Subject: Long-flight survey drone for our rental fleet

Hello,

We rent surveying equipment by the week to quarries, foresters and pipeline firms. We want a fixed-wing survey drone that takes off and lands vertically, because our customers work from clearings and farm tracks. We would take 100 a year.

It should fly for 8 hours with our mapping camera. The camera weighs 0.35 kg, is held by four M3 screws on 86 x 66 mm, and looks straight down through a 44 mm lens. Some customers will carry other sensors of up to 4 kg, within 150 x 150 x 100 mm; a shorter flight is fine for those. It needs a top speed of 25 m/s to come home against the wind.

Take-off mass should be 20 kg, which two people can lift, and the span no more than 4.5 m. It travels in our vans, so no packed piece may be longer than 1.8 m, and two people should rig it at the roadside in 20 minutes. Our depots charge 44.4 V packs only.

Renters are not gentle. Expect pull-ups at 4 g and landings at 3 g. Depot staff must be able to change a broken leg, a wing tip or any motor with hand tools. Anyone must be able to make the aircraft electrically dead on the ground without putting a hand through the path of a propeller.

We can pay about EUR 12,000 per aircraft without the camera. Above that, the weekly rate no longer works for our customers.

Please tell us what you would build, and where it falls short of this list.

Kind regards,
Fleet purchasing

---

**Eight hours and a vertical take-off**

The two main demands pull apart, so I start with power. Four 660 mm rotors holding 23 kg carry 56 N each. The ideal power is 1.85 kW in all, and at 55% overall efficiency that is about 3.4 kW, or 77 A at 44.4 V. A 60 Ah pack would hover for 47 minutes. Eight hours from the same pack allows 2,664 Wh / 8 h = 333 W, so the long part of the flight has to be on a wing.

Tilting rotors would save motors, but they put a loaded, moving joint at each one, on an aircraft that strangers handle. I choose four fixed lift rotors and a separate pusher. The lift motors are dead weight in cruise, but nothing tilts.

At 333 W and 65% propulsive efficiency, 216 W reaches the air. At 18 m/s that pays for 12 N of drag, so a 20 kg aircraft needs a lift-to-drag ratio of 16. That asks for a slender wing: 4,020 mm span on about 1.04 m², an aspect ratio of 15.5.

**Where everything sits**

Two booms under the wing, 1,020 mm apart, carry the lift rotors. The rotor centres are 925 mm apart fore and aft, so the discs overlap the 300 mm chord by only 7 mm in front and 28 mm behind, and the wing above them hardly blocks their inflow. The motors hang under the booms, which keeps the booms out of the wash.

The pusher takes the pod's tail. A tail on the pod would be in its way, so an inverted V joins the two boom ends. The pusher's tips pass 284 mm from the tail tubes.

The 9.5 kg cruise pack lies in the pod from 422 to 722 mm behind the nose, partly ahead of the wing, to balance motors and tail. I aim for a balance point near 720 mm, between the wing's third-chord point and the middle of the rotors.

**A wing that goes into a van**

Two halves would be 2 m long and would put the joint where bending is greatest. I use three pieces: a 1,400 mm centre and two 1,310 mm panels. The break lies outboard of the booms, so only one servo lead crosses it.

At 23 kg and 4 g the wing lifts 902 N. Spread by area, each panel takes 268 N at 578 mm from the break, which is 155 N m. The trade asks for 1.5 against breaking, near 570 MPa in 7075 and 310 in 6061, which leaves 380 and 207 MPa. The joiner is a 6061-T6 tube, ground to 24.9 where it enters the spar. A 2 mm wall would see 155,000 / 749 mm³ = 207 MPa, with nothing to spare, so it is 25 x 2.5: 155,000 / 885 mm³ = 175 MPa. The tip spar, in 7075-T6, sees 60 N m where it leaves the joiner. That would be 430 MPa with a 0.8 mm wall, so it is 16 x 1.2: 60,000 / 192 mm³ = 312 MPa.

At the ribs that hold the pod, the main spar, 28 x 1.6 in 7075-T6, sees 390 N m, which alone would be 470 MPa. A liner 600 mm long, made of boom tube ground to 24.6, is bonded inside its middle: 390,000 / 1,261 mm³ = 309 MPa. Where the liner ends, the plain spar sees 283 N m, or 341 MPa. The panels' own weight relieves all of these.

**What the price decides**

Moulded carbon skins would be lighter. They also need hours of hand laying for each aircraft, and I doubt that EUR 12,000 at 100 a year carries that. I use polycarbonate, vacuum-formed in hollow tools for the pod, panels and tail, and rolled hot for the centre wing. Forming asks for halves that leave the tool, so the pod is split along its middle plane and each panel into an upper and a lower skin. Wing skins only 0.5 mm thick would buckle alone, so moulded foam cores back them and tie them to the spars.

Spars and booms are drawn aluminium tube. Flat frames, webs and trays are laser-cut plywood. Awkward shapes such as latch seats, yokes and motor fairings are sintered in PA12, which needs no tool at this volume. The price of all this is mass: I estimate 23 kg.

**Joints that renters use**

Four toggle latches, rated 500 N each, draw the centre wing onto the pod. A pod of about 15 kg pulls 590 N at 4 g. The cruise pack's middle is close to the front pair, but even if those two took it all, each would see 295 N. The catches sit on nylon yokes bolted to aluminium keel ribs, which thread on both spars. Each panel carries its joiner and an 8 mm pin, which slide into the spars, and has one latch.

Each boom is clamped between saddles by two thumb screws. Boom tubes are 25 x 1.4. A rear rotor at 1.7 times its hover thrust gives 96 N x 407 mm = 39 N m at the nearer screw, or 67 MPa in the plain tube. A doubler backs every place where the tube is cut. The tail plugs into couplings closed by threaded collars, and its servo contacts are concentric, so they need no clocking.

**Legs for hard landings**

Three g at 23 kg is 338 N on each front leg if the rear one takes nothing. The legs are 3 mm 7075 plate, splayed 28°. The sideways part, 159 N on a 159 mm lever, gives about 190 MPa just below the clamp. The plate bends well before it yields, which spares the pod. Each leg comes off with three M4 screws. The rear leg is a 5 mm laminate blade. Bonded in, it could not be changed, so two M3 screws hold it between the tail frame's cheeks. A hex key reaches them through two holes in the pod's right side.

**Motors, servos and current**

In hover each lift rotor takes about 640 W at the shaft, or 1.7 N m at 3,600 rpm. The bought outrunners are rated 1.9 N m and 3.0 peak, and drive the propellers directly. Their controllers hold each motor to 55 A. Two controllers sit on each aluminium cover under the wing, which is their heat sink. A separate 4.5 Ah lift pack gives 3.5 minutes at 77 A if run flat. Whether that covers climb, transition and landing with a reserve has to be worked out.

The pusher needs about 360 W at its shaft in cruise, or 0.7 N m at 5,000 rpm, against 0.8 rated. At 25 m/s and full throw each control surface needs about 0.2 N m (an aileron: 0.25 x 383 Pa x 0.050 m² x 0.048 m), against 0.6 from its servo.

Power runs from the pod through latching plugs into the wing and down into the booms. Both pack plugs lie under the rear hatch. A latching button under the nose holds both battery switches on, and a second press turns them off. With one pair of wires to each switch, a break in flight would drop the aircraft, so each has two pairs, led down opposite sides of the pod, and either holds it on. A broken pair then goes unseen, and a crushed one whose wires touch holds its switch on even after the second press, so the depot tests each lead, on and off, with the other unplugged at the button.

**Building and service**

Floor, frames and leg bridge are bonded first, then the two pod shells close over them. Shells that ran to the end would lock the pusher motor in, so the pod's last 70 mm are a separate nylon tail end. On the bench the motor is screwed to its firewall, and the firewall is bonded into the tail end. This slides over a ring in the shells and takes four screws. To change the motor, the depot takes off the tail end, the propeller and its hub, and undoes the motor's four screws from behind. Electronics go in and out through the rear hatch and the opening under the wing. In the field the order is centre wing, booms, tail, panels, then the pack plugs last.

**Check against the brief**

- Take-off mass 20 kg: missed, about 23 kg by estimate.
- 8 hours: missed. Power grows with mass to the power 1.5, so 333 W becomes 411 W and the flight about 6.5 h at most, on an emptied pack. Even that rests on the lift-to-drag ratio of 16, which a drag sum and a flight must confirm. Both targets need 3 kg less airframe, and carbon skins cannot save that, as all the polycarbonate weighs only about 2.6 kg. Will you accept 23 kg and at most 6.5 h, or 20 kg and at most 5.5 h with a 6.5 kg cruise pack?
- Camera: met. The payload plate has its four M3 nuts on 86 x 66 and a 52 mm opening over a 50 mm port.
- Other sensors: the room is met, as the bay takes 170 x 170 x 120 mm. 4 kg is missed: at 23 kg it leaves 9.5 - 3.65 = 5.85 kg for the cruise pack, and with that pack's middle where it is now, the balance point would move 3.65 x 252 / 23 = 40 mm forward. The pack's size and place have to be worked out, and the payload plate is to be tested with 4 kg.
- 25 m/s: to be tested. The propeller's pitch allows 32 m/s at 7,500 rpm; drag and motor torque at 25 m/s are still to be calculated.
- Span 4.5 m: met, 4.02 m.
- Packed length 1.8 m: met. The longest piece is a boom with its blades in line, 1.59 m.
- Rigging in 20 minutes: to be tested. The collars want a hook spanner and a small hex key.
- 44.4 V packs: met, both.
- 4 g: to be tested. By calculation the wing's tubes keep at least 1.6 against breaking; bonds and nylon yokes need a load test.
- 3 g landing: the front legs hold by calculation, at 190 of 380 MPa; the nylon bridge and its bonds are to be tested. The rear leg, its screws and the tail frame still need a sum for a tail-first touchdown.
- Changing parts: met. All three legs and the lift motors unscrew, the wing panels unlatch, and the pusher motor comes off with the pod's tail end.
- Making it dead: met only while the leads are sound. The button is almost 190 mm from the nearest disc, seen from above, and is reached from the nose. But a crushed lead can keep a battery on between depot tests, so the switches must learn to tell a short from a closed button.
- EUR 12,000: not costed. Formed skins, stock tube, laser-cut plywood and tool-free nylon parts serve it.

Two more weak spots: the pusher's tip passes only 30 mm above the ground, so long grass can touch it, and the motors, the vents and the rear leg's screw holes are not sealed against rain. Both stay open: the first asks for longer legs, the second for seals and covers. How tall is the grass at your sites, and must the aircraft fly in rain?

The model that follows has only the 9.5 kg cruise pack, not a smaller one. Next:

1. Choose the pack for 4 kg sensors, and its place.
2. Cost the aircraft.
3. Work out the lift pack's reserve, the drag, the pusher's torque at 25 m/s and the rear leg's load in a tail-first touchdown.
4. Find battery switches that tell a short from a closed button.

design.py (build123d, millimetres) builds the pieces and their assembly, and ends with product, the parts list, where each made piece names the folder of its shop programs. Its other words: bodies: what moves as one, the first standing still; joins: how the copies of a body hold; joints: a tree, each at 0 in the pose drawn; loops: pins that close a linkage; cables: drawn only; order: each copy with the way it comes from, and how far; show: about six seconds of the product at work; yearly: how many are made in a year; spec: the ratings, loads, sizes and flows of such a product; drives: what moves each axis; tools: tool points with their payload; balances: it walks, flies, swims or balances. Part 1 of 5:

FILE: design.py
"""Lift-plus-cruise VTOL survey drone: x runs aft from the nose, y to the right wing, z up from the floor."""

import math
from bisect import bisect
from functools import cache
from itertools import accumulate

from build123d import *


GLUE, PARTING = 0.15, 0.09  # bond line, and half of the one between two formed shells
SEAM = 0.6  # gap round hatches and the fairing
PLY = 3  # ribs, webs and floor
PILOT = 1.7  # hole for a 2.2 thread-forming screw
INSERT_D, INSERT_LENGTH = 4, 6  # M3 melt-in insert

# Pod, in its own frame: x along its axis from the nose
POD_LENGTH, POD_NOSE_Z, POD_TILT = 1460, 195, 2
POD_WALL = 1
SEAM_TAPE, SEAM_TAPE_X = 30, {"front": (14, 293), "rear": (347, 1296)}  # glass tape inside the belly's seam
POD_ROWS = [  # x, half width, depth, height
    (0, 0, 0, 0), (8, 25, 21, 20), (25, 45, 35, 35), (60, 70, 49, 55), (120, 91, 64, 77), (200, 102, 75, 93), (300, 105, 82, 104), (420, 104, 86, 111),
    (560, 101, 89, 115), (700, 97, 90, 110), (850, 91, 89, 94), (1000, 83, 83, 78), (1150, 71, 70, 62), (1300, 53, 52, 45), (1400, 38, 37, 35), (1448, 30, 30, 30), (POD_LENGTH, 28, 28, 28)]
POD_FULLNESS = [(0, 2, 2), (400, 2.8, 3.3), (900, 2.8, 3.3), (POD_LENGTH, 2, 2)]  # x, exponent of the section above and below
NOSE_HATCH = [(22, 54), (38, 43), (56, 32), (81, 27), (131, 26), (221, 28), (322, 34), (372, 46), (396, 69), (402, 96), (401, 126)]  # seams from the side: x, z
REAR_HATCH = [(1064, 82), (1088, 63), (1122, 43), (1172, 32), (1232, 29), (1270, 34), (1287, 47), (1292, 60)]
FRONT_SADDLE = [(424, 126), (433, 108), (454, 88), (483, 79), (515, 76)]
REAR_SADDLE = [(962, 47), (980, 50), (998, 62), (1011, 88)]
LEDGE, LEDGE_WALL, HATCH_SWING = 6, 1.4, 4  # rim under each hatch, and how far the hatch tips to come off it
CATCH_X = {"nose": 60, "rear": 1267}
CATCH_SCREWS = [(x, y) for x in (-7.5, 7.5) for y in (-5.5, 5.5)]
BOLT_LENGTH, BOLT_THROW, BOLT_SLIDE, BOLT_PLAY, SLIDER_X = 22, 2.2, 3.4, 0.4, 13.3
LATCH_X, LATCH_Z = {"front": 550, "rear": 947}, {"front": FRONT_SADDLE[-1][1], "rear": REAR_SADDLE[0][1]}
PEG_X, PEG_Y, PEG_SLOT = {"front": 15, "rear": -15}, {"front": 78, "rear": 67}, 3  # the front pegs locate the wing, the rear ones have slots
PAD_WIDTH, PAD_BELOW, PAD_ABOVE, PAD_GAP = 18, 37, 14, 0.4  # flat seats of the latches
SKIRT_Y, BLEND = 100, 22  # the fairing runs out on the wing
FAIRING_JOINT_X = 715  # two halves with a filled seam, so that each fits the trimming jaws
FRAME_T, FRAME_DEPTH = 4, 12
FLOOR_Z, FLOOR_HALF, BAY_HALF = -63, 72, 73  # underside and width of the battery floor
FLOOR_TONGUE, FLOOR_NOTCH = (10, 60), 3  # the floor's tongues through the bulkheads, and its notches for the front latch frame
TRAY_Z, TRAY_T, TRAY_HALF, TRAY_NECK = -27, 2, 63.5, 60  # avionics tray, whose shoulders stop the rear latch frame
PLATE_Z, PLATE_T = FLOOR_Z + PLY, 2  # payload plate
NOSE_FRAME_X, BAY_FRAME_X, STOP_FRAME_X, CONE_FRAME_X, TAIL_FRAME_X = 226, 410, 786, 1036, 1298
PORT_X, PORT_SIZE = 320, 50  # lens port and cooling inlet in the belly
ANTENNA_X, ANTENNA_D, ANTENNA_LENGTH, SMA_HOLE, SMA_SHANK = 1372, 9, 116, 6.5, 10
FIREWALL_T, FIREWALL_SEAT, FIREWALL_BOSS, MOTOR_PILOT = 4, 10.5, 44, (39.2, 1.5)  # rim; the motor's seat from the pod's end, its boss and recess
LEAD_RADIUS, LEAD_PITCH, LEAD_ANGLE = 27.7, 7, 45  # the pusher's three leads beside its bell: radius, degrees apart and about the axis
TAIL_END_X, TAIL_END_RING, TAIL_END_RING_WALL, TAIL_END_SCREW_X = 1390, (1381, 1399), 4, 1394.5  # the pod's end unscrews with the pusher motor

# Legs
LEG_X, LEG_TOP, LEG_SPLAY = 641, (95.5, -52), 28  # LEG_TOP: y and z of the inner top edge
FRONT_LEG_T, REAR_LEG_T = 3, 5
LEG_SCREWS = [(-43, -10), (0, -20), (43, -10)]
LEG_EDGE = [(62, 0), (48, -16), (39, -45), (36, -100), (38, -150), (46, -170), (64, -179)]  # half width, distance down the leg
BRIDGE_LENGTH, BRIDGE_Z, TENON = 104, (-80, -54), (68, -69, 12, 6)  # tenon: y, z, width, height
BRIDGE_FLANGE, BRIDGE_RIB, BRIDGE_WALL, BRIDGE_CELLS = 2.2, 3, 4, 3
NUT_PLATE, NUT_PLATE_T = (5, 24), 5  # from and to, down the leg
REAR_LEG_FRONT = [(1300, 189), (1305, 170), (1310, 110), (1314, 45), (1312, 16), (1305, 5)]
REAR_LEG_BACK = [(1372, 4), (1354, 13), (1348, 45), (1352, 120), (1358, 180), (1361, 200)]
SLOT_RADIUS, SLOT_RUN_OUT, SLOT_DEPTH = 16, 12, 9  # the rear leg's slot is sawn
REAR_LEG_SLOT = (TAIL_FRAME_X + 6, ANTENNA_X - 12)  # in the pod's frame
REAR_LEG_SCREWS, REAR_LEG_CHEEKS = [(1318, -37), (1346, -35.5)], (-11, 7)  # x and z in the pod's frame; y of the cheeks' outer faces, the left one thick enough for inserts

# Wing, in its own frame: x along the chord from the leading edge
SPAN, BREAK_Y, CHORD = 4020, 700, 300
WING_X, WING_Z, INCIDENCE, DIHEDRAL = 605, 296, 3, 2
PANEL = SPAN // 2 - BREAK_Y
SKIN, TE_HALF = 0.5, 0.5
UPPER_SLOPE, LOWER_SLOPE = 0.19, 0.045  # both faces run straight to the trailing edge
FOIL_UPPER = [(0.005, 0.0135), (0.02, 0.027), (0.05, 0.043), (0.1, 0.06), (0.2, 0.079), (0.3, 0.087), (0.4, 0.0865), (0.5, 0.081), (0.6, 0.0715), *((u, UPPER_SLOPE * (1 - u)) for u in (0.72, 0.78, 0.86, 1))]
FOIL_LOWER = [(0.005, -0.011), (0.02, -0.0205), (0.05, -0.028), (0.1, -0.033), (0.2, -0.034), (0.3, -0.031), *((u, -LOWER_SLOPE * (1 - u)) for u in (0.4, 0.5, 0.6, 0.72, 0.78, 0.86, 1))]
PANEL_LE = [(0, 0), (300, 17), (600, 37), (850, 61), (1050, 87), (1180, 113), (1260, 143), (1295, 172), (PANEL, 198)]  # y from the break, x
PANEL_STATIONS = [1, 30, 80, 160, *range(250, 1000, 100), 1040, 1120, 1185, 1235, 1268, 1290, 1303, PANEL]
TE_SWEEP, TIP_SWEEP = 18, 16  # trailing edge comes forward by the aileron's end, and again by the tip
AILERON_Y, HINGE_X, AILERON_THROW = (8, 1050), 243, 20
SPAR_AT, SPAR_D, SPAR_WALL, SPAR_SOCKET = (105, 7.5), 28, 1.6, (25, 195)  # reamed at both ends
REAR_SPAR_AT, REAR_SPAR_D, REAR_SPAR_WALL, REAR_SPAR_SOCKET = (215, 6), 10, 1.1, (8.03, 18)  # reamed for an ISO 2338 pin 8 m6
SPAR_LEAD_IN = 0.5
SPAR_LINER = (24.6, 1.2, 600)  # diameter, wall and length; boom tube, ground to go into the main spar
JOINER_D, JOINER_WALL, JOINER_GROUND, JOINER_IN, JOINER_OUT, JOINER_BEND = 25, 2.5, 24.9, 190, 450, 100
SPAR_SWEEP, SPAR_DROOP = 2, 0.16  # the panel's spar follows its thickest line
TIP_SPAR_D, TIP_SPAR_WALL, TIP_SPAR_Y, BUSH_LENGTH = 16, 1.2, (350, 1058), 20  # bonded in two bushes inside the joiner
CORE_LINER, CORE_WALL, CORE_NOSE, CORE_DRAFT = 3.6, 3.4, 11, 1  # foam under the upper skin, beside each spar and behind the leading edge's seam
CORE_Z, CORE_END_X, CORE_TIP_Y, END_RIB_T, LATCH_ROOM = (-12, 27), 255, 1270, 6, (19, 14)
KEEL_Y, KEEL_T, KEEL_HOLES = 38, 4, [(36, 4.5), (58, 6.5), (78, 7.5), (138, 8.5), (162, 8.5), (186, 7.5)]  # the pod hangs from the spars by these ribs
KEEL_HORNS = {  # each runs into a yoke: x where it leaves the skin, of its bolt, its shoulder and its tenon's end; bottom and top
    "front": ((17, -28, -52, -64), (-7.5, 12.5)), "rear": ((232, 312, 333, 345), (0.2, 15))}
TENON_SHOULDER, YOKE_CHEEK, YOKE_WINDOW, YOKE_BOLT_HOLE = 3.5, 6, 52, 4.2
WING_LATCH_AT, WING_PLUG_AT, POD_PLUG_AT, AILERON_LEAD_AT = (135, 17.5), (175, 6), (176, 46.5), (160, 16.5)
BAY_AT, BAY_COVER, BAY_COVER_T, BAY_SCREWS = (165.5, 410), (86, 108), 1.5, (72, 100)  # lift controllers' bay under the wing
BAY_FRAME, BAY_OPENING = (96, 120, 4), (81, 92)  # the opening takes the controllers with their leads bent
LIFT_ESC, LIFT_ESC_PITCH = (38.5, 66.5, 18.7), 41
AIRSPEED, AIRSPEED_AT = (24, 18, 9), (60, -66)  # goes in from below, inside the pod
AILERON_SERVO_Y = 560
PITOT_Y, PITOT_D, PITOT_OUT, PITOT_IN = -190, 4, 80, 25
PITOT_BLOCK, HOSE_SLOT = (14, 26), (9, 5)  # the tube goes in with both hoses on it
PITOT_SCREWS, PITOT_SEAT, PITOT_NOTCH = [(0, -7.5), (0, 7.5)], 2, (7, 50, 21)  # notch in the skins: x of its apex, half angle, width

# Booms
BOOM_Y, BOOM_Z, BOOM_D, BOOM_WALL = 510, 263, 25, 1.4
FRONT_ROTOR_X, REAR_ROTOR_X, MOTOR_SEAT_Z = 282, 1207, 248
POST_X, POST_D, POST_BORE, POST_Z = (641, 800), 7, 5.3, (248, 285)
POST_HOLE, POST_SHORT = POST_D + 0.1, 0.5  # a post ends short of both saddles' faces, so that the screw clamps the tube
SADDLE = (12, 13)  # along the boom and across it
DOUBLER_D, DOUBLER_WALL = 22, 1.2  # bonded inside the boom wherever it is cut
DOUBLER_X = {"wing": (POST_X[0] - 30, POST_X[1] + 30), "motor": (REAR_ROTOR_X - 42, REAR_ROTOR_X + 30)}
BOOM_PLUG_X, BOOM_PLUG_Z, BOOM_SLOT, BOOM_RIB_T, POST_THREAD, POST_DRILL = 759.5, 286, (50, 7), 10, 11, 15
MOTOR_LEAD_BUSH, RIB_LEAD_BUSH = (10, 1, 5), (6, 1, BOOM_RIB_T)  # diameter, wall and length; they keep the leads off the metal's edges
MOTOR_LEAD_HOLE, RIB_LEAD_HOLE = MOTOR_LEAD_BUSH[0] + 0.1, RIB_LEAD_BUSH[0] + 0.1
MOTOR_LEAD_X, SCREW_NOTCH = 24, 7.4  # way for a motor's leads, and room for the rear motor's screws
PYLON_X, PYLON_WIDTH = (608, 830), 17
FRONT_FAIRING = [  # x from the rotor, half width, bottom and top from the boom's axis
    (-79, 2, -14, -11), (-76, 9, -18, -7), (-67, 18, -21, -2), (-45, 30, -24, 5), (-20, 37, -25, 9), (0, 38.5, -25, 11), (20, 37, -24, 13), (42, 29, -21, 14), (64, 18.5, -16, 14), (86, 13.6, -13.6, 13.6)]
REAR_FAIRING = [(-74, 13.6, -13.6, 13.7), (-56, 17, -15, 14), (-38, 28, -20, 14), (-20, 37, -24, 13.8), (0, 39, -25, 13.7), (20, 37, -24, 13.7), (42, 29, -21, 13.8), (66, 18, -16, 14), (93, 13.6, -13.6, 13.7)]
FAIRING_WALL, FAIRING_BORE, MOTOR_GRIP, SLEEVE_D = 1.2, 20, 20, 6
COUPLING_X, COUPLING_D, COUPLING_LENGTH, COUPLING_SPIGOT = REAR_ROTOR_X + REAR_FAIRING[-1][0], 27, 51, (22, 45)
BOOM_X = (FRONT_ROTOR_X + 30, COUPLING_X)
COLLAR_D, COLLAR_LENGTH, COLLAR_THREAD, COLLAR_PITCH, THREAD_LENGTH = 36, 25, 30, 1.5, 14
PLUG_NOSE, PLUG_FLANGE, PLUG_SLEEVE, CONTACT_D = (20, 30), (27.5, 4), (24, 40), 12  # diameter, length
COUPLING_BORE, CONTACT_HOLE, COLLAR_BORE = (18, 12), CONTACT_D + 0.1, PLUG_SLEEVE[0] + 0.4
CONTACT_FLANGE, CONTACT_ROOM = (14, 1), 2.5  # each tail contact stops on its flange
TAIL_TUBE_D, TAIL_TUBE_WALL = 20, 1
TAIL_TUBE_X = (COUPLING_X + COUPLING_LENGTH + 10, 1790)
ROOT_TUBE_D, ROOT_TUBE_WALL, ROOT_TUBE_X = 14, 1, (TAIL_TUBE_X[1] - 40, 1900)  # carries the tail tube on through the nylon root

# Tail, in a panel's frame: y up the panel from the tail tube
TAIL_ANGLE, TAIL_SPAN, TAIL_ROOT_Y, APEX_STUB, APEX_RADIUS = 36, 588, 14, 14, 25
TAIL_LE = [(0, 1792), (14, 1810), (40, 1828), (100, 1850), (200, 1865), (300, 1871), (TAIL_SPAN, 1877)]  # y, x
TAIL_STATIONS = [TAIL_ROOT_Y, 28, 48, 75, 110, 160, 225, 300, 390, 490, TAIL_SPAN]
TAIL_FOIL = [(0.008, 1.7), (0.035, 3.4), (0.09, 5), (0.2, 6.6), (0.4, 7.5), (0.6, 7.2), (0.8, 6.1), (0.9, 5.5), (1, 4.75)]  # part of the way to the hinge, half thickness
TAIL_HINGE_X, TAIL_SWEEP, RUDDER_CHORD, RUDDER_CORNER, RUDDER_THROW = 1971, 2.5, 61, 45, 25
TAIL_SPAR_D, TAIL_SPAR_WALL, TAIL_SPAR_AHEAD, TAIL_RIB_Y, TAIL_TIP_RIB = 8, 0.9, 26, (150, 440), 54
TAIL_NOSE, TAIL_NOSE_NOTCH = 12, 3  # foam behind the leading edge's seam, whose notches space the ribs
TAIL_LATCH_X, TAIL_LATCH_Z, TAIL_PIN_X, TAIL_SERVO_Y = 1936, 1.5, 1905, 295

# Control surfaces and their servos
HINGE_GAP, NOSE_BEVEL, END_DRAFT, TAPE_WIDTH, TAPE_T = 0.5, 34, 8, 10, 0.1
SERVO_AHEAD, SERVO_ARM, SERVO_T = 55, 15, 10
SERVO_BOX, SERVO_TABS = (-23, 7, -36, -4), [(-26.5, -14), (10.5, -14)]  # from the output's axis
SERVO_LEAD_X, SERVO_LEAD_WAY = -8, (13, 7)  # passes the servo's plug
COVER_BOX, COVER_T, COVER_INSET = (-33, 17, -44, 10), 1, 3.5
HORN_T, HORN_HOLE, HORN_FOOT, HORN_TAB = 2, (2, -10), (8, 34), (11, 27, 3)
BALL_D, BALL_LENGTH, LINK_LENGTH, ROD_LENGTH = 4.8, 5, 17, 40

# Toggle latch: x toward its catch, from the seam
LATCH_WIDTH, LATCH_SHEET, LATCH_HOLES, CATCH_HOLES = 18, 0.8, [(-18, 0), (-28, 0)], [(10.5, -4.2), (10.5, 4.2)]
LEVER_PIVOT, BAIL_PIVOT, LEVER_WIDTH, LEVER_TOP, LEVER_SWING = (-8, 4.8), (-14, 4), 12.6, 8, 80  # shut, the bail's pull passes under the lever's pivot
BAIL_D, BAIL_Z, HOOK_X = 1.8, 3.6, 3.2
WELL_WIDTH, WELL_X = 20, (-50, 16)  # with room for a finger behind the lever

# Outrunners: bell, height, stator, stack, slots, magnets, bearing bore, outside and width
LIFT_MOTOR = dict(bell=68, height=30, stator=62, stack=15, slots=24, magnets=28, bearing=(8, 19, 6))
PUSHER_MOTOR = dict(bell=49, height=48, stator=41, stack=25, slots=12, magnets=14, bearing=(6, 15, 5))
MOTOR_CIRCLE, MOTOR_HOLE, MOTOR_BASE_T, PROP_CIRCLE, PROP_PILOT = 30, 4.5, 6, 20, 10
LIFT_HUB, PUSHER_HUB, CLAMP_T = (30, 8), (26, 13), 2.5  # diameter, thickness
LIFT_BLADE = [  # radius, leading edge ahead of the axis, chord, angle, thickness
    (9, 10, 20, 0, 6), (24, 12, 24, 6, 7), (48, 16, 35, 15, 7), (82, 21, 55, 18, 6), (120, 24, 66, 16, 5), (165, 25, 61, 12, 4.5), (220, 23, 48, 9, 3.5), (275, 18, 34, 7, 2.5), (312, 11, 21, 6, 1.8), (326, 6, 13, 6, 1.4), (330, 1, 5, 6, 1)]
PUSHER_BLADE = [(7, 6, 14, 35, 7), (20, 7, 16, 42, 8), (42, 10, 23, 41, 6.5), (72, 14, 32, 30, 5), (105, 16, 36, 21, 4), (145, 14, 31, 16, 3), (182, 9, 21, 13, 2), (206, 4, 11, 11, 1.4), (216, 0, 4, 10, 0.9)]
HUB_GAP, HUB_FLANGE, HUB_STUD, HUB_THREAD = 3, (20, 13), (8, 33), 22
HUB_BORE, HUB_DEPTH, SET_SCREW_AT, SET_SCREW_ANGLES = 8, 9, 4.5, (0, 90)  # the first screw bears on the shaft's flat
ROTOR_POSE = {"front left": -3, "front right": 5, "rear left": 0, "rear right": -3}
PUSHER_POSE = 5

# Electrics in the pod
CRUISE_PACK, LIFT_PACK, PACK_PAD = (300, 140, 108), (48, 140, 88), (8, 132, 78)  # bulkhead, pad, pack, pad, pack, pad, bulkhead
CRUISE_PACK_X, LIFT_PACK_X = BAY_FRAME_X + FRAME_T + PACK_PAD[0] + CRUISE_PACK[0] / 2, STOP_FRAME_X - PACK_PAD[0] - LIFT_PACK[0] / 2
STRAP_X, STRAP_WIDTH, STRAP_T = (480, 710), 20, 1.2
SIDE_LEAD_Y, BAY_HOLE_Y = 77, 84  # leads pass beside the packs
BOARD_T, STANDOFF = 2, 8
BOARD, BOARD_INSET, LIFT_BOARD_AT, SUPPLY_BOARD_AT = (110, 58), 4.5, (887, -31), (887, 31)
LIFT_INLET_X, LIFT_OUTLET_X, SUPPLY_INLET_X, SUPPLY_OUTLET_X = -31, (0, 14), -47, -23  # on the boards' centre lines; their x points ahead
WIRE_PITCH, XT60_PITCH, SENSE_PLUG_AT, SERVO_PLUGS_AT = 14, 7.2, (50, -8), [(49, 15), (49, 5)]
AUTOPILOT, AUTOPILOT_X, AUTOPILOT_PORTS, PAD_T = (72, 44, 20), 992, (13, 30, 5, 2), 3
SWITCH, SWITCH_X = (56, 40, 16), 1073  # one in line with each board
LIFT_SOCKET, CRUISE_SOCKET, PACK_PLUG_HEIGHT, PACK_SOCKET_X = (34, 16, 18), (24, 12, 18), 12, 1126  # under the rear hatch
RADIO, RADIO_X, PUSHER_ESC, PUSHER_ESC_X = (40, 62, 15), 1162, (70, 34, 16), 1235
ARMING_X, ARMING_BODY, ARMING_D, ARMING_CAP, ARMING_TRAVEL = 150, (22, 22, 20), 16, 12, 2  # under the nose, clear of all five propellers
CAMERA_SCREWS, CLINCH_HOLE = (86, 66), 4.2
SOCKET_BODY, PLUG_HEIGHT, SMALL_PLUG = (58, 13, 12), 9, (12, 6, 8)  # six 3.5 bullet contacts at 7.2 and nine pins at 2.54

POD = Location((0, 0, POD_NOSE_Z), (0, -POD_TILT, 0))
WING = Location((WING_X, 0, WING_Z), (0, INCIDENCE, 0))
WING_IN_POD = POD.inverse() * WING
PANEL_IN_WING = Pos(0, BREAK_Y, SPAR_AT[1]) * Rot(DIHEDRAL, 0, 0) * Pos(0, 0, -SPAR_AT[1])  # the right one
ASLANT = Rot(0, 0, -15)  # how the right panel's lower skin lies on its tool
TAIL = Location((0, -BOOM_Y, BOOM_Z), (TAIL_ANGLE, 0, 0))  # the left one
UP = (Align.CENTER, Align.CENTER, Align.MIN)
DOWN = (Align.CENTER, Align.CENTER, Align.MAX)


def tan(degrees):
    return math.tan(math.radians(degrees))


def smooth(rows, at, spread=lambda v: v):
    """The other columns at `at`, on curves through the rows that never overshoot them."""
    xs, at = [spread(r[0]) for r in rows], spread(at)
    k = min(max(bisect(xs, at) - 1, 0), len(rows) - 2)
    h = xs[k + 1] - xs[k]
    t, values = (at - xs[k]) / h, []
    for column in list(zip(*rows))[1:]:
        rates = [(b - a) / (v - u) for a, b, u, v in zip(column, column[1:], xs, xs[1:])]
        slopes = [rates[0], *(2 * p * q / (p + q) if p * q > 0 else 0 for p, q in zip(rates, rates[1:])), rates[-1]]
        values.append((1 + 2 * t) * (1 - t) ** 2 * column[k] + t * (1 - t) ** 2 * h * slopes[k] + t * t * (3 - 2 * t) * column[k + 1] + t * t * (t - 1) * h * slopes[k + 1])
    return values


def beside(points, distance):
    """The points of a curve, moved to its left."""
    moved = []
    for k, p in enumerate(points):
        here = Vector(*p)
        behind, ahead = here - Vector(*points[max(k - 1, 0)]), Vector(*points[min(k + 1, len(points) - 1)]) - here
        way = (behind + ahead if k in (0, len(points) - 1) else behind * ahead.length**2 + ahead * behind.length**2).normalized()
        moved.append((p[0] - way.Y * distance, p[1] + way.X * distance))
    return moved


def outline(*runs, plane=Plane.XY):
    """A closed wire: a list of points is a spline, a single point a corner, and straight lines join them."""
    runs = [[plane.from_local_coords(p) for p in (run if isinstance(run, list) else [run])] for run in runs]
    edges = []
    for run, following in zip(runs, runs[1:] + runs[:1]):
        if len(run) > 1:
            edges.append(Edge.make_spline(run))
        if (run[-1] - following[0]).length > 1e-6:
            edges.append(Edge.make_line(run[-1], following[0]))
    return Wire(edges)


def block(x0, x1, y0, y1, z0, z1):
    return Solid.make_box(abs(x1 - x0), abs(y1 - y0), abs(z1 - z0), Plane((min(x0, x1), min(y0, y1), min(z0, z1))))


def across(wire, y0=-150, y1=150):
    """The prism from y0 to y1 of an outline that is drawn from the side, in XY."""
    return Solid.extrude(Plane.XZ.offset(-y0) * Face(wire), (0, y1 - y0, 0))


def point(place, x=0, y=0, z=0):
    return (place * Pos(x, y, z)).position


def way(place, x=0, y=0, z=0):
    return point(place, x, y, z) - place.position


def opposite(place):
    """The place of the mirror image on the other side of the aircraft."""
    image = lambda v: Vector(v.X, -v.Y, v.Z)
    return Plane(image(place.position), x_dir=image(way(place, x=1)), z_dir=image(way(place, z=1))).location


def both(place, turn=Location()):
    """The left and the right place; `turn` makes a piece into its own mirror image."""
    return sorted([place, opposite(place) * turn], key=lambda p: p.position.Y)


def mirrored(part):
    with BuildPart() as image:
        add(part)
        mirror(about=Plane.XZ, mode=Mode.REPLACE)
    return image.part


def tube(d, wall, length):
    with BuildPart() as part:
        with BuildSketch():
            Circle(d / 2)
            Circle(d / 2 - wall, mode=Mode.SUBTRACT)
        extrude(amount=length)
    return part.part


def turned(*profile):
    """A solid about z from (radius, z) corners."""
    with BuildPart() as part:
        with BuildSketch(Plane.XZ):
            Polygon(*profile, align=None)
        revolve(axis=Axis.Z)
    return part.part


# ---------------------------------------------------------------- the wing's and the tail's shape


def panel_edges(y):
    end = AILERON_Y[1]
    return smooth(PANEL_LE, y)[0], CHORD - TE_SWEEP * y / end - TIP_SWEEP * (max(y - end, 0) / (PANEL - end)) ** 2


def foil(le=0, te=CHORD, inset=0):
    """The wing's section, from the trailing edge forward over the top and back underneath."""
    rows = [*reversed(FOIL_UPPER), (0, 0), *FOIL_LOWER]
    points = beside([(le + (te - le) * u, (te - le) * z + math.copysign(TE_HALF, z) * min(u / 0.3, 1)) for u, z in rows], inset)
    if inset > 0:  # the room inside ends where the two skins meet
        for step, slope, z in ((1, UPPER_SLOPE, 0.12), (-1, LOWER_SLOPE, -0.12)):
            run, end = points[::step], (te - (inset - TE_HALF + 0.12) / slope, z)
            points = [*(tuple(a + (b - a) * f for a, b in zip(end, run[3])) for f in (0, 0.5, 0.78)), *run[3:]][::step]
    return points


def foil_wire(points, y, pattern):
    """A section at y; all sections of one loft share the spacing of `pattern`."""
    steps = [0, *accumulate(math.dist(a, b) for a, b in zip(pattern, pattern[1:]))]
    curve = Edge.make_spline([Vector(x, y, z) for x, z in points], parameters=[s / steps[-1] for s in steps])
    return Wire([curve, Edge.make_line(curve @ 1, curve @ 0)])


def under_wing(x, y):
    """On the flat part of the centre wing's underside, with z into the wing."""
    return Location((x, y, -TE_HALF - LOWER_SLOPE * (CHORD - x)), (0, -math.degrees(math.atan(LOWER_SLOPE)), 0))


def wing_wire(y, inset=0, edges=None):
    return foil_wire(foil(*(edges or panel_edges(y)), inset), y, foil())


def wing_prism(y0, y1, inset=0, edges=(0, CHORD)):
    return Solid.make_loft([wing_wire(y, inset, edges) for y in (y0, y1)])


@cache
def panel_body(inset=0):
    """The outer panel, with its tip bevelled from both faces."""
    stations = [PANEL_STATIONS[0] - bool(inset), *PANEL_STATIONS[1:]]
    tip, rise = PANEL - 0.3 - 1.3 * inset, 40
    bevel = Face(outline((-5, -rise), (tip - rise * 0.8, -rise), (tip, -0.4), (tip, 0.4), (tip - rise * 0.8, rise), (-5, rise), plane=Plane.YZ.offset(-10)))
    return Solid.make_loft([wing_wire(y, inset) for y in stations]) & Solid.extrude(bevel, (CHORD + 20, 0, 0))


def tail_hinge(y):
    return TAIL_HINGE_X + y * tan(TAIL_SWEEP)


def tail_foil(y, inset=0):
    le, hinge = smooth(TAIL_LE, y)[0], tail_hinge(y)
    rows = [*reversed(TAIL_FOIL), (0, 0), *((u, -z) for u, z in TAIL_FOIL)]
    points = beside([(le + (hinge - le) * u, z) for u, z in rows], inset)
    if inset:
        points[0], points[-1] = (hinge + 1, points[0][1] - 0.06), (hinge + 1, points[-1][1] + 0.06)
    return points


def tail_wire(y, inset=0, at=None):
    return foil_wire(tail_foil(y, inset), y if at is None else at, tail_foil(TAIL_SERVO_Y))


@cache
def tail_body(inset=0):
    past = 0.5 * bool(inset)
    return Solid.make_loft([tail_wire(y, inset) for y in (TAIL_STATIONS[0] - past, *TAIL_STATIONS[1:-1], TAIL_STATIONS[-1] + past)])


def side_face(wire):
    """A section that stands across y, laid into XY."""
    return Plane.XZ.offset(-wire.position_at(0).Y).to_local_coords(Face(wire))


# ---------------------------------------------------------------- the pod's shape


@cache
def pod_section(x, inset=0):
    """Half width, depth, height and the two exponents at x, `inset` under the surface."""
    size = lambda at: smooth(POD_ROWS, max(at, 0), math.sqrt)
    radii = [max(r - inset * math.hypot(1, (b - a) / 0.2), 2.5) for r, a, b in zip(size(x), size(x - 0.1), size(x + 0.1))]
    return *radii, *smooth(POD_FULLNESS, min(x, POD_LENGTH))


def pod_y(x, z, inset=0):
    width, depth, height, above, below = pod_section(x, inset)
    reach, n = (height, above) if z > 0 else (depth, below)
    return width * max(1 - abs(z / reach) ** n, 0) ** (1 / n)


def pod_z(x, y=0, inset=0, side=1):
    width, depth, height, above, below = pod_section(x, inset)
    reach, n = (height, above) if side > 0 else (-depth, below)
    return reach * max(1 - abs(y / width) ** n, 0) ** (1 / n)


def pod_wire(x, inset=0, plane=None, count=32):
    width, depth, height, above, below = pod_section(x, inset)
    points = []
    for k in range(count):
        c, s = -math.cos(k * math.tau / count), math.sin(k * math.tau / count)
        reach, n = (height, above) if s > 0 else (depth, below)
        norm = (abs(c) ** n + abs(s) ** n) ** (1 / n)
        points.append((plane or Plane.YZ.offset(x)).from_local_coords((width * c / norm, reach * s / norm)))
    return Wire([Edge.make_spline(points, periodic=True, parameters=list(range(count + 1)))])


@cache
def pod_body(inset=0, count=30):
    first, last = 0.15 + inset, POD_LENGTH + bool(inset)
    return Solid.make_loft([pod_wire(first + (last - first) * (k / count) ** 2 * (2 - k / count), inset) for k in range(count + 1)])


@cache
def pod_shell(outer=0, inner=POD_WALL):
    return pod_body(outer) - pod_body(inner)


def opening(seam, shift=0):
    """The room over a hatch's seam, seen from the side."""
    return outline(beside(seam, shift), (seam[-1][0], 200), (seam[0][0] - LEDGE, 200))


def wing_section_in_pod(points):
    return [(p.X, p.Z) for p in (point(WING_IN_POD, x, 0, z) for x, z in points)]


def saddle_runs():
    """The pod's edge under the fairing and the wing, from front to back."""
    under = wing_section_in_pod(foil(inset=-SEAM)[-len(FOIL_LOWER) + 1 :])
    front, rear = LATCH_Z["front"], LATCH_Z["rear"]
    return [FRONT_SADDLE, (under[0][0] - 12, front), under, (LATCH_X["rear"] - 24, rear), REAR_SADDLE]


def fairing_runs():
    """The fairing's edge: along the saddle and across the wing."""
    over = wing_section_in_pod([(0, 6), (CHORD / 2, 5), (CHORD + 3, 0.6)])
    front, rear = LATCH_Z["front"] + SEAM, LATCH_Z["rear"] + SEAM
    return [beside(FRONT_SADDLE, SEAM), (over[0][0] - 9, front), *over, (LATCH_X["rear"] - 24, rear), beside(REAR_SADDLE, SEAM)]


@cache
def upper_face(lift, count=80):
    """Points `lift` over the wing's upper face, from front to back in the pod's frame."""
    curve = wing_wire(0, -lift, (0, CHORD)).edges().sort_by(SortBy.LENGTH)[-1]
    points = sorted((p.X, p.Z) for p in curve.positions([k / count for k in range(count + 1)]) if p.Z > 0 and p.X > FOIL_UPPER[2][0] * CHORD + 3)
    return wing_section_in_pod([*foil(inset=-lift)[len(FOIL_UPPER) - 3 : len(FOIL_UPPER)][::-1], *points])


@cache
def wing_top(x, lift):
    """The height of the wing's upper face in the pod's frame, falling away beyond its edges."""
    rows = upper_face(lift)
    ahead, behind = max(rows[0][0] - x, 0), max(x - rows[-1][0], 0)
    return smooth(rows, x + ahead - behind)[0] - 1.3 * ahead - 0.3 * behind - 0.004 * behind**2


def fairing_z(x, y, inset=0):
    """The pod's back, blended into the wing."""
    edge = 0.93 * pod_section(x)[0]
    past = max(abs(y) - edge, 0)
    back = pod_z(x, abs(y) - past, inset) - 2.6 * past
    wing = wing_top(x, 0.18 + POD_WALL - inset)
    return max(back, wing) + BLEND / 6 * (max(BLEND - abs(back - wing), 0) / BLEND) ** 3


@cache
def fairing_body(inset=0):
    le = WING_IN_POD.position.X
    xs = [le + d for d in (-200, -170, -140, -110, -85, -65, -48, -35, -25, -17, -11, -6, -2, 2, 6, 11, 17, 25, 35, 48, 64, 84, 108, 135, 165, 195, 222, 246, 266, 283, 298, 313, 329, 347, 367, 390, 415)]
    half = [0, 15, 30, 43, 54, 63, 70, 76, 81, 85, 89, 93, 97, 101, 105]
    sections = []
    for y in [-y for y in half[:0:-1]] + half:
        top = Edge.make_spline([Vector(x, y, fairing_z(x, y, inset)) for x in xs], parameters=xs)
        sections.append(Wire([top, *Wire.make_polygon([top @ 1, (xs[-1], y, -120), (xs[0], y, -120), top @ 0], close=False).edges()]))
    return Solid.make_loft(sections)


def latch_place(end):
    """On the right flank, at the seam: x up toward the catch, z out of the skin."""
    x, z = LATCH_X[end], LATCH_Z[end]
    low, high = (Vector(x, pod_y(x, z + dz), z + dz) for dz in (-20, 8))
    up = (high - low).normalized()
    out = Vector(0, up.Z, -up.Y)
    crown = max((Vector(x + dx, pod_y(x + dx, z + dz), z + dz) - low).dot(out) for dx in (-9, 9) for dz in range(-20, 9))
    start = low + out * (crown + 0.3)
    return Plane(start + up * ((z - start.Z) / up.Z), x_dir=up, z_dir=out).location


def catch_place(end):
    """On a hatch's crest: -x toward the edge where the bolt goes under the rim."""
    x = CATCH_X[end]
    slope = math.degrees(math.atan((pod_z(x + 1) - pod_z(x - 1)) / 2))
    return Location((x, 0, pod_z(x)), (0, -slope, 0)) * Rot(0, 0, 180 * (end == "rear"))


def arming_place():
    """On the inside of the belly, with z into the pod."""
    length, width, _ = ARMING_BODY
    ahead, behind = (pod_z(ARMING_X + s * length / 2, width / 2, POD_WALL, -1) for s in (-1, 1))
    return Location((ARMING_X, 0, (ahead + behind) / 2), (0, -math.degrees(math.atan((behind - ahead) / length)), 0))


def antenna_place(side):
    return Location((ANTENNA_X, 0, pod_z(ANTENNA_X - 4.7, side=side) + 0.35 * side), (90 - 90 * side, 0, 0))


LEG = Plane((LEG_X, *LEG_TOP), x_dir=(-1, 0, 0), z_dir=(0, 1, tan(LEG_SPLAY))).location  # the right one, in the pod's frame
LEFT_CHEEK = Location((0, REAR_LEG_CHEEKS[0], 0), (90, 0, 0))  # beside the rear leg, with z out of it, in the pod's frame
RIM = POD_WALL + GLUE
HATCHES = {"nose": NOSE_HATCH, "rear": REAR_HATCH}
RIM_EDGES = {  # inner edge of each rim, which comes up to the bolt
    "nose": [(43, 64), (48, 48), (62, 38), *beside(NOSE_HATCH, LEDGE)[3:]], "rear": [*beside(REAR_HATCH, LEDGE)[:5], (1266, 37), (1281, 46), (1287, 62)]}


# ---------------------------------------------------------------- pod


def bridge_window():
    with BuildSketch() as window:
        with Locations((LEG_X, sum(BRIDGE_Z) / 2)):
            RectangleRounded(BRIDGE_LENGTH + 2.6, BRIDGE_Z[1] - BRIDGE_Z[0] + 2.6, 3.5)
    return window.sketch.wire()


def pad_window(end, gap=0):
    with BuildSketch() as window:
        with Locations((LATCH_X[end], LATCH_Z[end] + (PAD_ABOVE - PAD_BELOW) / 2)):
            RectangleRounded(PAD_WIDTH + 2 * gap, PAD_ABOVE + PAD_BELOW + 2 * gap, 3 + gap)
    return window.sketch.wire()


def saddle():
    return outline(*saddle_runs(), (REAR_SADDLE[-1][0], 200), (FRONT_SADDLE[0][0], 200))


def seam_holes():
    """Where the halves meet: x, diameter, and 1 on the back or -1 in the belly."""
    return [(PORT_X, PORT_SIZE, -1), (ARMING_X, ARMING_D + 2, -1), *((ANTENNA_X, SMA_HOLE + 0.4, side) for side in (-1, 1))]


def leg_slot_centres():
    return [(x, pod_z(x, side=-1) + SLOT_DEPTH - SLOT_RADIUS) for x in (REAR_LEG_SLOT[0] + SLOT_RUN_OUT, REAR_LEG_SLOT[1] - SLOT_RUN_OUT)]


@cache
def pod_half():
    with BuildPart() as half:
        add(pod_shell())
        add(block(-5, TAIL_END_X, PARTING, 150, -150, 150), mode=Mode.INTERSECT)
        for window in (*map(opening, HATCHES.values()), saddle(), bridge_window(), pad_window("front", PAD_GAP), pad_window("rear", PAD_GAP)):
            add(across(window), mode=Mode.SUBTRACT)
        for x, d, side in seam_holes():
            with Locations((x, 0, pod_z(x, side=side))):
                Cylinder(d / 2, 20, mode=Mode.SUBTRACT)
        with BuildSketch(Plane.XZ):
            SlotArc(Edge.make_line(*leg_slot_centres()), 2 * SLOT_RADIUS)
        extrude(amount=REAR_LEG_T / 2 + 0.3, both=True, mode=Mode.SUBTRACT)
    return half.part


def make_pod_left():
    return mirrored(pod_half())


def make_pod_right():
    """Has two holes through which the rear leg's screws are reached."""
    with BuildPart() as shell:
        add(pod_half())
        with Locations(*(Location((x, 35, z), (90, 0, 0)) for x, z in REAR_LEG_SCREWS)):
            Cylinder(3.5, 50, mode=Mode.SUBTRACT)
    return shell.part


def seam_tape(end):
    """Laps both shells inside the belly."""
    with BuildPart() as tape:
        add(block(*SEAM_TAPE_X[end], -SEAM_TAPE / 2, SEAM_TAPE / 2, -150, 0))
        add(pod_shell(POD_WALL + 0.02, RIM), mode=Mode.INTERSECT)
        with Locations(arming_place()):
            Box(ARMING_BODY[0] + 1, ARMING_BODY[1] + 1, 10, mode=Mode.SUBTRACT)
    return tape.part


def catch_screws(end):
    """Each head sits on the highest point of the skin under it."""
    place, seats = catch_place(end), []
    for spot in (Pos(*at) for at in CATCH_SCREWS):
        ring = [point(place * spot, 2.1 * math.cos(k * math.tau / 12), 2.1 * math.sin(k * math.tau / 12)) for k in range(12)]
        seats.append(place * spot * Pos(0, 0, max(pod_z(p.X, p.Y) - p.Z for p in ring) * way(place, z=1).Z + 0.03))
    return seats


def hatch_holes():
    """For the four screws, and the one that the bolt's slider moves in: x, y and diameter."""
    return [*((x, y, 2.5) for x, y in CATCH_SCREWS), (1.7, 0, 6.5)]


def hatch(end):
    with BuildPart() as cover:
        add(pod_shell())
        add(across(opening(HATCHES[end], SEAM)), mode=Mode.INTERSECT)
        with Locations(catch_place(end)):
            for x, y, d in hatch_holes():
                with Locations((x, y)):
                    Cylinder(d / 2, 8, mode=Mode.SUBTRACT)
    return cover.part


def make_nose_hatch():
    return hatch("nose")


def make_rear_hatch():
    return hatch("rear")


def hatch_rim(end):
    with BuildPart() as rim:
        add(pod_shell(RIM, RIM + LEDGE_WALL))
        add(across(opening(HATCHES[end], -LEDGE)), mode=Mode.INTERSECT)
        add(across(opening(RIM_EDGES[end])), mode=Mode.SUBTRACT)
    return rim.part


def make_nose_hatch_rim():
    return hatch_rim("nose")


def make_rear_hatch_rim():
    return hatch_rim("rear")


def crest_crossings(edge, inset=RIM + LEDGE_WALL):
    """The x of the two places where a seam crosses the pod's crest."""
    curve = Edge.make_spline([Vector(*p) for p in edge])
    under = [p.X for p in curve.positions([k / 3000 for k in range(3001)]) if p.Y < pod_z(p.X, 0, inset)]
    return under[0], under[-1]


def hatch_heel(end):
    return crest_crossings(HATCHES[end], 0)[end == "nose"]


@cache
def bolt_place(end):
    """Under the rim's edge, in line with the catch."""
    x = crest_crossings(RIM_EDGES[end])[end == "rear"]
    edge, tip = (point(catch_place(end).inverse(), at, 0, pod_z(at, 0, RIM + LEDGE_WALL)) for at in (x, x + way(catch_place(end), x=-BOLT_THROW).X))
    return catch_place(end) * Pos(edge.X, 0, tip.Z - BOLT_PLAY)


def hatch_spine(end):
    """Houses the spring bolt at one end of a hatch, and hooks under the rim at the other."""
    ahead = 1 if end == "nose" else -1
    start, step, tip = CATCH_X[end] + 8 * ahead, crest_crossings(RIM_EDGES[end])[end == "nose"] - 4 * ahead, hatch_heel(end) - ahead
    line = lambda x0, x1, inset, count: [(x, pod_z(x, 4, inset)) for x in (x0 + (x1 - x0) * (k / count) ** 1.5 for k in range(count + 1))]
    tongue = [(x, pod_z(x, 4, RIM + LEDGE_WALL + 0.2 + abs(tip - x) * tan(HATCH_SWING))) for x in (step, tip)]
    with BuildPart() as spine:
        add(across(outline(line(start, step, RIM + 0.03, 12), *tongue, line(start, tip, RIM + 5.5, 12)[::-1]), -4, 4))
        add((catch_place(end) * block(-10.3, 12.5, -8.5, 8.5, -9, 0)) & pod_body(RIM))
        add(bolt_place(end) * block(0, BOLT_LENGTH + 0.1, -2.6, 2.6, -4.1, 10), mode=Mode.SUBTRACT)
        with Locations(catch_place(end)):
            with Locations(*CATCH_SCREWS):
                Cylinder(PILOT / 2, 15, mode=Mode.SUBTRACT)
    return spine.part


def make_nose_hatch_spine():
    return hatch_spine("nose")


def make_rear_hatch_spine():
    return hatch_spine("rear")


def make_bolt_case():
    """Guides the bolt, and holds its spring behind it."""
    with BuildPart() as housing:
        add(block(2.5, BOLT_LENGTH, -2.5, 2.5, -4, 1))
        add(block(0, BOLT_LENGTH - 1, -1.85, 1.85, -3.25, 0.05), mode=Mode.SUBTRACT)
        with BuildSketch():
            with Locations((SLIDER_X + BOLT_SLIDE / 2, 0)):
                SlotCenterToCenter(BOLT_SLIDE, 2.45)
        extrude(amount=2, mode=Mode.SUBTRACT)
    return housing.part


def make_spring_bolt():
    with BuildPart() as bolt:
        with BuildSketch(Plane.XZ):  # its nose is bevelled to shut by itself
            Polygon((SLIDER_X + 1.7, 0), (-BOLT_THROW, 0), (-BOLT_THROW, -0.5), (0.5, -3.2), (SLIDER_X + 1.7, -3.2), align=None)
        extrude(amount=1.8, both=True)
        with Locations((SLIDER_X, 0, 0)):
            Cylinder(1.2, 6, align=UP)
        fillet(bolt.edges().group_by(Axis.Z)[-1], 0.7)
    return bolt.part


def frame_sketch(x, shelf, half, top=None, thickness=FRAME_T):
    """A pod frame seen from behind: a ring whose opening has a flat sill at `shelf`, cut off at `top`."""
    narrow = min(x, x + thickness, key=lambda at: pod_section(at)[0] + pod_section(at)[1] + pod_section(at)[2])
    with BuildSketch() as opening_:
        add(Face(pod_wire(narrow, FRAME_DEPTH, Plane.XY.rotated((0, 0, 0)))))
        with Locations((0, shelf)):
            Rectangle(300, 100, align=(Align.CENTER, Align.MAX), mode=Mode.SUBTRACT)
            Rectangle(2 * half, (top or 0) - shelf + 1, align=(Align.CENTER, Align.MIN))
    with BuildSketch() as ring:
        add(Face(pod_wire(narrow, RIM + 0.05, Plane.XY)))
        add(opening_.sketch, mode=Mode.SUBTRACT)
        if top:
            with Locations((0, top)):
                Rectangle(300, 100, align=(Align.CENTER, Align.MIN), mode=Mode.SUBTRACT)
    return ring.sketch


def pod_frame(x, shelf, half, top=None, mortises=False, window=None):
    with BuildPart() as frame:
        with BuildSketch():
            add(frame_sketch(x, shelf, half, top))
            if mortises:
                with Locations((TENON[0], TENON[1]), (-TENON[0], TENON[1])):
                    Rectangle(TENON[2] + 0.3, TENON[3] + 0.3, mode=Mode.SUBTRACT)
            if window:
                with Locations((0, shelf - 9 - window[1] / 2)):
                    SlotOverall(*window, mode=Mode.SUBTRACT)
        extrude(amount=FRAME_T)
    return frame.part


LEG_FRAME_X = (LEG_X - BRIDGE_LENGTH / 2 - FRAME_T, LEG_X + BRIDGE_LENGTH / 2)


def make_nose_frame():
    return pod_frame(NOSE_FRAME_X, PLATE_Z, 70, 18)


def floor_slot():
    with BuildSketch() as slot:
        with Locations((0, FLOOR_Z + PLY / 2)):
            Rectangle(FLOOR_TONGUE[1] + 0.3, PLY + 0.2)
    return slot.sketch


def make_bay_frame():
    """The bulkhead that stops the cruise pack; air and leads pass above and beside the pack."""
    with BuildPart() as frame:
        with BuildSketch():
            add(Face(pod_wire(BAY_FRAME_X, RIM + 0.05, Plane.XY)))
            add(floor_slot(), mode=Mode.SUBTRACT)
            with Locations((0, -4)):
                RectangleRounded(84, 60, 12, mode=Mode.SUBTRACT)
            with Locations((0, 74)):
                SlotOverall(124, 40, mode=Mode.SUBTRACT)
            with GridLocations(2 * BAY_HOLE_Y, 1, 2, 1):
                Circle(11, mode=Mode.SUBTRACT)
        extrude(amount=FRAME_T)
    return frame.part


def make_battery_pad():
    thickness, width, height = PACK_PAD
    with BuildPart() as pad:
        with BuildSketch():
            RectangleRounded(width, height, 6)
            RectangleRounded(width - 50, height - 40, 8, mode=Mode.SUBTRACT)
        extrude(amount=thickness)
    return pad.part


def make_front_leg_frame():
    return pod_frame(LEG_FRAME_X[0], FLOOR_Z, BAY_HALF, 68, mortises=True)


def make_rear_leg_frame():
    return pod_frame(LEG_FRAME_X[1], FLOOR_Z, BAY_HALF, 58, mortises=True)


def make_stop_frame():
    """Stops the lift pack with two cheeks, and carries the tray on its sill and the floor in a slot."""
    with BuildPart() as frame:
        with BuildSketch():
            with Locations((68, TRAY_Z), (-68, TRAY_Z)):
                Rectangle(44, FLOOR_Z + PLY + LIFT_PACK[2] - TRAY_Z, align=(Align.CENTER, Align.MIN))
            add(Face(pod_wire(STOP_FRAME_X + FRAME_T, FRAME_DEPTH / 2, Plane.XY)), mode=Mode.INTERSECT)
            add(frame_sketch(STOP_FRAME_X, TRAY_Z, 46, 54))
            add(floor_slot(), mode=Mode.SUBTRACT)
            with Locations((0, (FLOOR_Z + TRAY_Z) / 2 + 1)):
                SlotOverall(130, 16, mode=Mode.SUBTRACT)
            with GridLocations(2 * SIDE_LEAD_Y, 1, 2, 1):
                Circle(5, mode=Mode.SUBTRACT)
        extrude(amount=FRAME_T)
    return frame.part


def make_cone_frame():
    return pod_frame(CONE_FRAME_X, TRAY_Z, 56, window=(100, 26))


def latch_pads(end, z0, z1):
    """The flat seats that fill the notches in the skin, from z0 to z1 about the seam."""
    x, z = LATCH_X[end], LATCH_Z[end]
    with BuildPart() as pads:
        add(across(pad_window(end), 0, 120))
        add(block(x - 20, x + 20, 0, 120, z + z0, z + z1), mode=Mode.INTERSECT)
        add(latch_place(end) * block(-60, 60, -20, 20, -11, 0), mode=Mode.INTERSECT)
        mirror(about=Plane.XZ)
    return pads.part


def insert_holes(place, spots, depth=INSERT_LENGTH + 1):
    return [place * Pos(x, y, -depth) * Solid.make_cylinder(INSERT_D / 2, depth + 1) for x, y in spots]


def seat_blocks(end, z0, z1):
    x, z, y = LATCH_X[end], LATCH_Z[end], PEG_Y[end]
    x0, x1 = sorted((x + PEG_X[end] * 1.4, x - PEG_X[end] * 0.75))
    return [block(x0, x1, s * (y - 5), s * 120, z + z0, z + z1) & pod_body(RIM) for s in (1, -1)]


def latch_frame(end):
    x, z = LATCH_X[end], LATCH_Z[end]
    shelf, half, deck, neck = (FLOOR_Z, BAY_HALF, PLY, FLOOR_HALF - FLOOR_NOTCH) if end == "front" else (TRAY_Z, 64, TRAY_T, TRAY_NECK)
    with BuildPart() as frame:
        with BuildSketch(Plane.YZ.offset(x - FRAME_T / 2)):
            add(frame_sketch(x - FRAME_T / 2, shelf, half, z))
            with Locations(*((s * (neck + 7.1), shelf) for s in (1, -1))):  # tabs that locate it on the floor or the tray
                Rectangle(14, deck, align=(Align.CENTER, Align.MIN))
            if end == "rear":
                with Locations((0, TRAY_Z - 27)):
                    SlotOverall(116, 36, mode=Mode.SUBTRACT)
        extrude(amount=FRAME_T)
        add(seat_blocks(end, -10, 0))
        add(latch_pads(end, -PAD_BELOW - 1, 0))
        for place in both(latch_place(end)):
            add(insert_holes(place, LATCH_HOLES), mode=Mode.SUBTRACT)
        with BuildSketch(*(Plane((x + PEG_X[end], s * PEG_Y[end], z), x_dir=(1, 0, 0), z_dir=(0, 0, -1)) for s in (1, -1))):
            Circle(3.2) if end == "front" else SlotCenterToCenter(PEG_SLOT, 6.4)
        extrude(amount=7, taper=8, mode=Mode.SUBTRACT)
    return frame.part


def make_front_latch_frame():
    return latch_frame("front")


def make_rear_latch_frame():
    return latch_frame("rear")

def make_tail_frame():
    """Holds the rear leg between two cheeks, both antenna sockets and the end of the tray."""
    x0, x1 = TAIL_FRAME_X, ANTENNA_X + 8
    with BuildPart() as frame:
        with BuildSketch(Plane.YZ.offset(x0)):
            add(frame_sketch(x0, TRAY_Z, 24))
        extrude(amount=FRAME_T)
        add(block(x0 + 1, x1, *REAR_LEG_CHEEKS, -70, TRAY_Z) & pod_body(RIM))
        add((block(x0 + 1, x1, -7, 7, -TRAY_Z, 70) & pod_body(RIM)) - block(x0, ANTENNA_X - 8, -8, 8, 0, 33))
        add(block(x0 + FRAME_T + 1.8, ANTENNA_X - 10, -REAR_LEG_T / 2 - 0.1, REAR_LEG_T / 2 + 0.1, -80, 0), mode=Mode.SUBTRACT)
        add(insert_holes(LEFT_CHEEK, REAR_LEG_SCREWS), mode=Mode.SUBTRACT)
        with Locations(*(LEFT_CHEEK * Pos(x, z) for x, z in REAR_LEG_SCREWS)):
            Cylinder(1.7, 60, mode=Mode.SUBTRACT)
        with Locations((ANTENNA_X, 0, 0)):
            Cylinder(SMA_HOLE / 2, 120, mode=Mode.SUBTRACT)
    return frame.part


def make_battery_floor():
    x0, x1, (reach, width) = BAY_FRAME_X + FRAME_T, STOP_FRAME_X, FLOOR_TONGUE
    edge = [(BAY_FRAME_X - reach, width / 2), (x0, width / 2), (x0, FLOOR_HALF), (x1, FLOOR_HALF), (x1, width / 2), (x1 + FRAME_T, width / 2)]
    with BuildPart() as floor:
        with BuildSketch():
            Polygon(*((x, -y) for x, y in edge), *reversed(edge), align=None)
            with Locations(*((LATCH_X["front"], s * FLOOR_HALF) for s in (1, -1))):
                Rectangle(FRAME_T + 0.3, 2 * FLOOR_NOTCH, mode=Mode.SUBTRACT)
            for x in (*STRAP_X, LIFT_PACK_X):
                with Locations((x, FLOOR_HALF), (x, -FLOOR_HALF)):
                    Rectangle(STRAP_WIDTH + 2, 2 * FLOOR_HALF - CRUISE_PACK[1], mode=Mode.SUBTRACT)
            with Locations(*((x, y) for x in (448, 518, 610, 670, 745) for y in (-32, 32))):
                SlotOverall(46, 28, rotation=90, mode=Mode.SUBTRACT)
        extrude(amount=PLY)
    return floor.part


BOARD_HOLES = [(sx * (BOARD[0] / 2 - BOARD_INSET), sy * (BOARD[1] / 2 - BOARD_INSET)) for sx in (-1, 1) for sy in (-1, 1)]
BOARD_POSTS = [(at[0] + x, at[1] + y) for at in (LIFT_BOARD_AT, SUPPLY_BOARD_AT) for x, y in BOARD_HOLES]


def make_avionics_tray():
    shoulder = LATCH_X["rear"] - FRAME_T / 2
    edge = [(STOP_FRAME_X, 45.8), (STOP_FRAME_X + FRAME_T, 45.8), (STOP_FRAME_X + FRAME_T, TRAY_HALF), (shoulder, TRAY_HALF), (shoulder, TRAY_NECK), (shoulder + 7, TRAY_NECK),
            (CONE_FRAME_X + FRAME_T, 55), (PACK_SOCKET_X + 8, 50), (RADIO_X + 20, 36), (TAIL_FRAME_X + FRAME_T, 22)]
    with BuildPart() as tray:
        with BuildSketch():
            Polygon(*((x, -y) for x, y in edge), *reversed(edge), align=None)
            with Locations(*BOARD_POSTS):
                Circle(1.7, mode=Mode.SUBTRACT)
            with Locations(LIFT_BOARD_AT, SUPPLY_BOARD_AT):
                RectangleRounded(82, 38, 8, mode=Mode.SUBTRACT)
        extrude(amount=TRAY_T)
    return tray.part


def make_payload_plate():
    """Lies on the nose frame and on the floor's front tongue; the bay over it takes 170 x 170 x 120."""
    x0, x1 = NOSE_FRAME_X, BAY_FRAME_X - 0.2
    with BuildPart() as plate:
        with BuildSketch():
            with Locations(((x0 + x1) / 2, 0)):
                RectangleRounded(x1 - x0, 136, 3)
            with Locations((PORT_X, 0)):
                Circle(PORT_SIZE / 2 + 1, mode=Mode.SUBTRACT)
                with GridLocations(*CAMERA_SCREWS, 2, 2):
                    Circle(CLINCH_HOLE / 2, mode=Mode.SUBTRACT)
                with GridLocations(132, 1, 2, 1):
                    RectangleRounded(26, 108, 8, mode=Mode.SUBTRACT)
                with GridLocations(1, 102, 1, 2):
                    SlotOverall(80, 16, mode=Mode.SUBTRACT)
        extrude(amount=PLATE_T)
    return plate.part


def make_leg_bridge():
    """A closed box under the floor from one front leg to the other, which takes their splay; each leg is clamped to its end wall."""
    (low, high), deck, pitch = BRIDGE_Z, FLOOR_Z - 0.2, (BRIDGE_LENGTH - BRIDGE_RIB) / BRIDGE_CELLS
    face = lambda z: (LEG_TOP[0] + (LEG_TOP[1] - z) * tan(LEG_SPLAY), z)
    behind = lambda down: (point(LEG, 0, -down, 1 - BRIDGE_WALL - NUT_PLATE_T).Y, point(LEG, 0, -down, 1 - BRIDGE_WALL - NUT_PLATE_T).Z)
    with BuildPart() as bridge:
        with BuildSketch(Plane.YZ.offset(LEG_X)):
            Polygon((0, low), (face(low + 3)[0] - 5, low), face(low + 3), face(high), (face(high)[0] - 9, high), (BAY_HALF, deck), (0, deck), align=None)
        extrude(amount=BRIDGE_LENGTH / 2, both=True)
        with Locations((LEG_X, TENON[0], TENON[1])):
            Box(BRIDGE_LENGTH + 2 * FRAME_T, TENON[2], TENON[3])
        with BuildSketch(*(Plane.YZ.offset(LEG_X + pitch * (k - (BRIDGE_CELLS - 1) / 2)) for k in range(BRIDGE_CELLS))):
            Polygon((0, low + BRIDGE_FLANGE), (behind(NUT_PLATE[1])[0] - 4, low + BRIDGE_FLANGE), behind(NUT_PLATE[1] - 1), behind(NUT_PLATE[0] + 1), (BAY_HALF + 1, deck - BRIDGE_FLANGE), (0, deck - BRIDGE_FLANGE), align=None)
        extrude(amount=(pitch - BRIDGE_RIB) / 2, both=True, mode=Mode.SUBTRACT)
        add(LEG * block(-BRIDGE_LENGTH, BRIDGE_LENGTH, 0.15 - NUT_PLATE[0], -0.15 - NUT_PLATE[1], -BRIDGE_WALL, -BRIDGE_WALL - NUT_PLATE_T - 0.3), mode=Mode.SUBTRACT)
        with Locations(*(LEG * Pos(x, y) for x, y in LEG_SCREWS)):
            Cylinder(2.25, BRIDGE_WALL + 1, align=DOWN, mode=Mode.SUBTRACT)
        mirror(about=Plane.XZ)
    return bridge.part


def nut_plate_sketch():
    with BuildSketch() as blank:
        with Locations((0, -sum(NUT_PLATE) / 2)):
            RectangleRounded(BRIDGE_LENGTH, NUT_PLATE[1] - NUT_PLATE[0], 1)
    return blank.sketch


def make_leg_nut_plate():
    """Slides in behind the bridge's end wall, and spreads the pull of a leg's three screws over all of it."""
    with BuildPart() as nuts:
        add(plate(nut_plate_sketch(), NUT_PLATE_T))
        with Locations(*LEG_SCREWS):
            Hole(2)  # M4
    return nuts.part


def make_front_leg():
    place = POD * LEG
    sole = lambda x: (x, -point(place, x).Z / way(place, y=1).Z)
    tilted = lambda s: [(s * x, y + (sole(s * x)[1] - sole(0)[1]) * (y / LEG_EDGE[-1][1]) ** 4) for x, y in LEG_EDGE]
    with BuildPart() as leg:
        with BuildSketch():
            add(Face(outline(tilted(1), sole(LEG_EDGE[-1][0]), sole(-LEG_EDGE[-1][0]), tilted(-1)[::-1])))
            with Locations(*LEG_SCREWS):
                Circle(2.25, mode=Mode.SUBTRACT)
        extrude(amount=FRONT_LEG_T, dir=(0, 0, 1))
    return leg.part


def make_rear_leg():
    """Drawn from the side, where it stands."""
    side = lambda x, z: (point(POD, x, 0, z).X, point(POD, x, 0, z).Z)
    x0, x1 = REAR_LEG_SLOT[0] + 0.5, REAR_LEG_SLOT[1] - 0.5
    tongue = [side(x1, pod_z(x1, side=-1) - 1), side(x1, TRAY_Z - 0.5), side(x0, TRAY_Z - 0.5), side(x0, pod_z(x0, side=-1) - 1)]
    with BuildPart() as leg:
        with BuildSketch():
            add(Face(outline([tongue[-1], *REAR_LEG_FRONT[1:]], (REAR_LEG_FRONT[-1][0], 0), (REAR_LEG_BACK[0][0], 0), [*REAR_LEG_BACK[:-1], tongue[0]], *tongue[1:3])))
            with Locations(*(side(*at) for at in REAR_LEG_SCREWS)):
                Circle(1.7, mode=Mode.SUBTRACT)
        extrude(amount=REAR_LEG_T, dir=(0, 0, 1))
    return leg.part


FIREWALL_R = [pod_section(x, RIM)[0] for x in (POD_LENGTH - FIREWALL_T, POD_LENGTH)]
FIREWALL_BORE, VENT_RADIUS, VENT_WIDTH, VENT_ARC = 12, 19, 9, 30
